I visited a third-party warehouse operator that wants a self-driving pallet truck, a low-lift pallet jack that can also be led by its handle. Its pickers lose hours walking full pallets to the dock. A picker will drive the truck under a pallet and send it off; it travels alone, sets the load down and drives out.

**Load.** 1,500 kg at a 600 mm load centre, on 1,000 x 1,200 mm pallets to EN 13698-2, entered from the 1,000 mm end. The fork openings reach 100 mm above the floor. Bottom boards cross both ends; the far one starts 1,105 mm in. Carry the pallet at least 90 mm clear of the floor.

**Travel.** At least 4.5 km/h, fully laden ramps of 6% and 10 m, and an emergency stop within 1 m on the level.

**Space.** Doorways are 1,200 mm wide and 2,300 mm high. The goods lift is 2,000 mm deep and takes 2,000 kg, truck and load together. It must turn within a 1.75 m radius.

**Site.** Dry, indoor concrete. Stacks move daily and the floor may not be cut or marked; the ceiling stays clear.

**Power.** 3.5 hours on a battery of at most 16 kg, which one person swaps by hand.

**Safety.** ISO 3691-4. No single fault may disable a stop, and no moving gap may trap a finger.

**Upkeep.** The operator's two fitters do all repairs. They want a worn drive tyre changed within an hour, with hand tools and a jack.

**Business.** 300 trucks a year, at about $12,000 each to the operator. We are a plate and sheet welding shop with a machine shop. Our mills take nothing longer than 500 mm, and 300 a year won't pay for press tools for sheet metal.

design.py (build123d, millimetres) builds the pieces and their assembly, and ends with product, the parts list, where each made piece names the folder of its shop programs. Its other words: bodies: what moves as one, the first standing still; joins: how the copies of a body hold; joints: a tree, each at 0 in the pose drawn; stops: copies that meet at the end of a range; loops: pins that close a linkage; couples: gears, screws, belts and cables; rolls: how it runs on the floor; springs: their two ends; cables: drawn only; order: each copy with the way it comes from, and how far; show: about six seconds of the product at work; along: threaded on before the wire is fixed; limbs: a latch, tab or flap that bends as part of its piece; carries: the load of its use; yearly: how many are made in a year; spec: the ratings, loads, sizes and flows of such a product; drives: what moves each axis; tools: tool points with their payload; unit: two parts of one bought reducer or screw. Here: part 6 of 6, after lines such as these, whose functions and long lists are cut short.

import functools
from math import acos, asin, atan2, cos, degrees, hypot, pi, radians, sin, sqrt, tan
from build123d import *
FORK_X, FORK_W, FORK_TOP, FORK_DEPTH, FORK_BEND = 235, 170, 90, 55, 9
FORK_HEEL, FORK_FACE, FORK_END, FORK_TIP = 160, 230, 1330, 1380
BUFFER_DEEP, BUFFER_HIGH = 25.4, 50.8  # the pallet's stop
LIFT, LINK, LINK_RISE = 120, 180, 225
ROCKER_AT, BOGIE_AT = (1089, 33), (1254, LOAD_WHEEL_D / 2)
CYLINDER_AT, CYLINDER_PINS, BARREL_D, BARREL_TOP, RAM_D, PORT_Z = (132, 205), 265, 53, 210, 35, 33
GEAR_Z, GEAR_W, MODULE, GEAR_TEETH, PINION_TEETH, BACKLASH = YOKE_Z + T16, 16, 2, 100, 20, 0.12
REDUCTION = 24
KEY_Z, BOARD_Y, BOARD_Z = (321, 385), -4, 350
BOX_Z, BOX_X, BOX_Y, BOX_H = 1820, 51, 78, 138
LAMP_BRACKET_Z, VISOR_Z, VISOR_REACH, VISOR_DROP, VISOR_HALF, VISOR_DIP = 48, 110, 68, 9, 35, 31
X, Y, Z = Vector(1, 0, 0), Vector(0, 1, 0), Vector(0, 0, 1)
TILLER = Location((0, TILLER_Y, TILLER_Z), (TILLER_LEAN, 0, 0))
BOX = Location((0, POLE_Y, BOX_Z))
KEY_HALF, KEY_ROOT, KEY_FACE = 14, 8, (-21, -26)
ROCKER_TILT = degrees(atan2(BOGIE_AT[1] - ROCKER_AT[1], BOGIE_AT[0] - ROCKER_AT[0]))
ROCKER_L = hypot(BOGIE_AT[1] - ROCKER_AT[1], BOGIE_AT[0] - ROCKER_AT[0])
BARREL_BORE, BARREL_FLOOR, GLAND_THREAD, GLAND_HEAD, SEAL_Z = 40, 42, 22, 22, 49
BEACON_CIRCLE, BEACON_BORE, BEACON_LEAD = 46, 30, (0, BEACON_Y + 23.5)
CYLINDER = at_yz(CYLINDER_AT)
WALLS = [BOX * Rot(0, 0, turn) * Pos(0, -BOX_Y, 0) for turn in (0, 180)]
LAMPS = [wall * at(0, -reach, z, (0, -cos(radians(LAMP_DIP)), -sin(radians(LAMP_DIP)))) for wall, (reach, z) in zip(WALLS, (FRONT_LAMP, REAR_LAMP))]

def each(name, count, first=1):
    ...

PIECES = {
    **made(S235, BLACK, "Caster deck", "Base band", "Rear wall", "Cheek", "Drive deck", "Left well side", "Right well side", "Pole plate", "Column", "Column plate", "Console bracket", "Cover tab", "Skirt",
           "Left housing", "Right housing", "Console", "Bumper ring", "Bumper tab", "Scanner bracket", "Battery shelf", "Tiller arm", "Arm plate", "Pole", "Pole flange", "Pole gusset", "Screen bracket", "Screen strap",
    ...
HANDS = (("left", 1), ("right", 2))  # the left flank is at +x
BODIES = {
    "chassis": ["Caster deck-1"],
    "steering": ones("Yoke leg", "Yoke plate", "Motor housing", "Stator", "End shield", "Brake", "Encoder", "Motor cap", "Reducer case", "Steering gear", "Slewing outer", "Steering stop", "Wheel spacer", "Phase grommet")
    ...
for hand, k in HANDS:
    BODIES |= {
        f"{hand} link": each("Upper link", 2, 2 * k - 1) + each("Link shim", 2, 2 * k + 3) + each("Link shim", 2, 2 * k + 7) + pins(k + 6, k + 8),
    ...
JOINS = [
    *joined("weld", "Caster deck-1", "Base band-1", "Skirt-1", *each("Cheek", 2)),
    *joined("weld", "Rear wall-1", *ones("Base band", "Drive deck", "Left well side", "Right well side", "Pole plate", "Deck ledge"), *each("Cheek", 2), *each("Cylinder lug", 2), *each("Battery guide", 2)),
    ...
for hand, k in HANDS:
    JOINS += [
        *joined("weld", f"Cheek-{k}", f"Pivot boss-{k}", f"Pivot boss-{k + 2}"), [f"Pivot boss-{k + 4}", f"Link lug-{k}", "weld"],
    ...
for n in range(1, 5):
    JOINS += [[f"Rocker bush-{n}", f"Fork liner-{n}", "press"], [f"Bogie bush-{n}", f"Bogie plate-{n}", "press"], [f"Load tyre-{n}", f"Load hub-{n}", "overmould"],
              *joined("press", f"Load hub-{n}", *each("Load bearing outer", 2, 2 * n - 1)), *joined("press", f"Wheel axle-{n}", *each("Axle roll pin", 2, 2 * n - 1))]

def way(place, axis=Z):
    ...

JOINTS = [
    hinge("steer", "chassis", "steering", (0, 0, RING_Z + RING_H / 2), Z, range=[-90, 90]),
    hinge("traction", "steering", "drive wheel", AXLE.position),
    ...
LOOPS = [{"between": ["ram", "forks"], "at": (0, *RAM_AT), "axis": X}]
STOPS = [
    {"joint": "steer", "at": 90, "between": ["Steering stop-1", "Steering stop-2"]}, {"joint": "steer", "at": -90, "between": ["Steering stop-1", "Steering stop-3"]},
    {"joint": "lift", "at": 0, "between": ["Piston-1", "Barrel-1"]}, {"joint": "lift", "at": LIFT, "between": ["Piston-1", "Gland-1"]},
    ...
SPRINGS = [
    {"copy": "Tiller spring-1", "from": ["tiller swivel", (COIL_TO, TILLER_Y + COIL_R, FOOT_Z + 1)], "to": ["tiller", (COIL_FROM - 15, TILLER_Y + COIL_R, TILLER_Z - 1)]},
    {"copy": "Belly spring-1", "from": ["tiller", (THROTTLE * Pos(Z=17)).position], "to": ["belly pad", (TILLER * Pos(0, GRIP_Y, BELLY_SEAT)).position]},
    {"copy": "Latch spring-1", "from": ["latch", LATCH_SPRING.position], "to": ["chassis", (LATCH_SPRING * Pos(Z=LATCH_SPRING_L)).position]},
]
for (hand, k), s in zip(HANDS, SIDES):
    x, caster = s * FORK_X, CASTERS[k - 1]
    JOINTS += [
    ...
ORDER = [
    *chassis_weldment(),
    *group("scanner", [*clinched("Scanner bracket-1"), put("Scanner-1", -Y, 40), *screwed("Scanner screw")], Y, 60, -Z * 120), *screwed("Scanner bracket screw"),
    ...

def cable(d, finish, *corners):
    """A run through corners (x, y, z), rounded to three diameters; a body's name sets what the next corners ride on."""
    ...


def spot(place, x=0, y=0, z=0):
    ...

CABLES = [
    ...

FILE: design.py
    cable(4, "black", spot(BOX, 0, -12, 20), spot(BOX, -6, 22, 60), spot(BOX, -6, 22, 96), spot(BOX, *BEACON_LEAD, 118), spot(BOX, *BEACON_LEAD, BOX_H)),

    *[cable(4, "black", spot(BOX, 0, -12, 20), spot(wall, 0, 40, LAMP_BRACKET_Z), spot(wall, 0, -25, LAMP_BRACKET_Z), spot(lamp, z=-42), spot(lamp, z=-25)) for wall, lamp in zip(WALLS, LAMPS)],
]


def raised(lift):
    """The lift, with both tandems level on the floor."""
    swing = ROCKER_TILT + degrees(asin((lift + ROCKER_AT[1] - BOGIE_AT[1]) / ROCKER_L))
    return {"lift": lift, "left bogie": swing, "right bogie": swing}


product = {
    "name": "Autonomous pallet truck, 1500 kg",
    "yearly": 300,
    "pieces": PIECES,
    "bodies": BODIES,
    "joins": JOINS,
    "joints": JOINTS,
    "loops": LOOPS,
    "stops": STOPS,
    "springs": SPRINGS,
    "limbs": [{"name": name, "of": "Key strip-1", "box": [[-KEY_HALF - 0.2, -34, z - KEY_HALF - KEY_ROOT + 2], [KEY_HALF + 0.2, BOARD_Y - 5, z + KEY_HALF + 0.2]], "at": spot(TILLER, 0, y + 1, z - KEY_HALF - KEY_ROOT + 2), "axis": way(TILLER, -X), "range": [0, 2.4]}  # the last 0.25 mm works the switch
              for name, z, y in zip(("horn key", "creep key"), KEY_Z, KEY_FACE)],
    "couples": [
        {"follows": "rotor", "drive": "traction", "ratio": REDUCTION, "between": ["Reducer input-1", "Reducer output-1"], "unit": True},
        {"follows": "pinion", "drive": "steer", "ratio": -GEAR_TEETH / PINION_TEETH, "between": ["Pinion-1", "Steering gear-1"]},
    ],
    "drives": [
        {"joint": "traction", "by": ["Stator-1", "Rotor-1"], "rated": 65, "peak": 195, "speed": 750, "brake": True},  # 2.87 N m x 24 x 0.95; the brake's 288 N m stops it laden in 0.63 m, and is 2.5 times what its rated 6% asks
        {"joint": "steer", "by": ["Gearmotor-1", "Gearmotor shaft-1"], "rated": 105, "peak": 210, "speed": 90},  # 0.64 N m x 40 x 5 x 0.83
        {"joint": "lift", "by": ["Barrel-1", "Piston-1"], "rated": 17600, "peak": 20100, "speed": 20, "brake": True},  # 140 and 160 bar on the 40 bore; the brake is the pack's check valve
    ],
    "tools": [{"on": "Fork-1", "at": (0, FORK_FACE + BUFFER_DEEP + 600, FORK_TOP), "payload_kg": 1500}],
    "rolls": {"along": (0, 1, 0), "driven_by": "traction",
              "wheels": [["traction", "Drive tyre-1"], *[[f"load wheel {n}", f"Load tyre-{n}"] for n in range(1, 5)], *[[f"{hand} caster wheel", f"Caster wheel-{k}"] for hand, k in HANDS]]},
    "carries": [{"on": each("Fork", 2), "newtons": 14700}],
    # Rails: 24 V (29.4 at most) from the battery through the 100 A fuse and the contactor to inverter and pump (25 mm2; 10 mm2 silicone to the motor), and on through a 30 A fuse to the steering drive (6 mm2);
    #   24 V control from the main fuse through a 10 A fuse (1.5 mm2) and the safety board's key relay, with a fuse of 0.25 to 3 A for each branch; minus from the inverter's stud;
    #   24 V 3 A behind both stop relays; 12 V 5 A from the converter; 5 V from a regulator for each of the board's three controllers, 5 V from the inverter for the encoder.
    # Traction motor: inverter, 120 A peak, three orange cores down the steering bore. Brake (24 V 1 A) and encoder: inverter's brake output and encoder input, black and green leads beside them.
    #   The motor's Hall sensors: white lead to the board's speed socket, fed and read by channel B alone.
    # Steering motor and its encoder: steering drive, 30 A peak, orange cable. Both drives take logic supply, enable and CAN from the board's drives socket.
    # Zero switch, forks-down and forks-up switches, tiller angle sensor (two channels): sensor socket. Tilt switch, and tiller board (throttle, belly and lift switches) with 24 V and CAN: tiller socket.
    # Pump motor: 24 V 50 A from the contactor and the battery's minus, through the pack's own relay; that relay and the lowering valve: lift socket.
    # Stop chain (ISO 13849-1 category 3): channels A and B each have a controller, a fused feed with test pulses, and a force-guided relay. The feed runs through one pole of the mode switch, the contact edge, the scanner
    #   and both stop buttons to the relay, which holds itself in: once dropped, only its pole of the reset button brings it back. Behind the relays' contacts in series lie the contactor's coil, the enable of both drives,
    #   the brake's supply, the pump's relay and the lowering valve. Each controller reads its own chain, the safe rail and the other relay's break contact behind the contactor's mirror contact;
    #   it keeps its relay out if the channels differ, a pulse is missing, a contact has stuck or the other controller falls silent.
    # Mode: each pole of the mode switch is a changeover, and both its sides are read. Manual bridges edge and scanner, never the stop buttons, and takes the feed from the two signal relays through which alone
    #   the computer reaches the bus; the truck then drives only in the tiller's drive zone or on the creep key. Changing mode drops both stop relays.
    # Fields: A sets the scanner's two field bits by the encoder's speed, B their complements by the Hall sensors, and each reads the other's lines back. A pair that is not antivalent opens the scanner's contacts,
    #   and speeds that differ drop the relays, so no single fault selects a short field; the field is off only while both measure backing away at 0.1 m/s or less.
    # In automatic mode the scanner's warning field brings the truck to rest on its motor; the brake falls in only if the inner field is entered.
    # It travels nose first and is loaded by hand; it sets a pallet down by lowering until the forks-down switch closes, and drives out.
    # Key, start and reset: panel socket. Mode switch: mode socket. Horn, lamps, beacon, converter: signal socket.
    # Computer: 12 V from the converter, CAN and a one-way status line from the board's computer socket; screen, both cameras and speaker hang on it. There is no fan.
    # A lead of several cores is one cable; its plugs, lugs and ties are not drawn
    "cables": CABLES,
    "order": ORDER,
    "show": [
        {"move": {"traction": -330}, "seconds": 1.3},
        *[{"move": raised(LIFT * k / 4), "seconds": 0.3, "steady": True} for k in (1, 2, 3, 4)],
        {"move": {"traction": 0}, "seconds": 1.3},
        {"move": {"tiller": 50, "throttle": 20}, "seconds": 0.6},
        {"move": {"steer": 60, "swivel": 60}, "seconds": 0.8},
        {"move": {"steer": -35, "swivel": -35}, "seconds": 0.9},
        {"move": {"steer": 0, "swivel": 0, "tiller": 0, "throttle": 0}, "seconds": 0.7},
        *[{"move": raised(LIFT * k / 4), "seconds": 0.2, "steady": True} for k in (3, 2, 1, 0)],
    ],
    "spec": {"size": [2 * 421, FORK_TIP + 315, 2006], "grams": 335000, "volts": 24, "watts": 400, "run_hours": 3.5,
             "flows": [{"of": "hydraulic oil", "bar": 160, "in": spot(CYLINDER, 48, 0, PORT_Z), "out": spot(CYLINDER, 0, 0, BARREL_FLOOR - 2), "open": {"lift": 20}, "bore": 5}]},
}
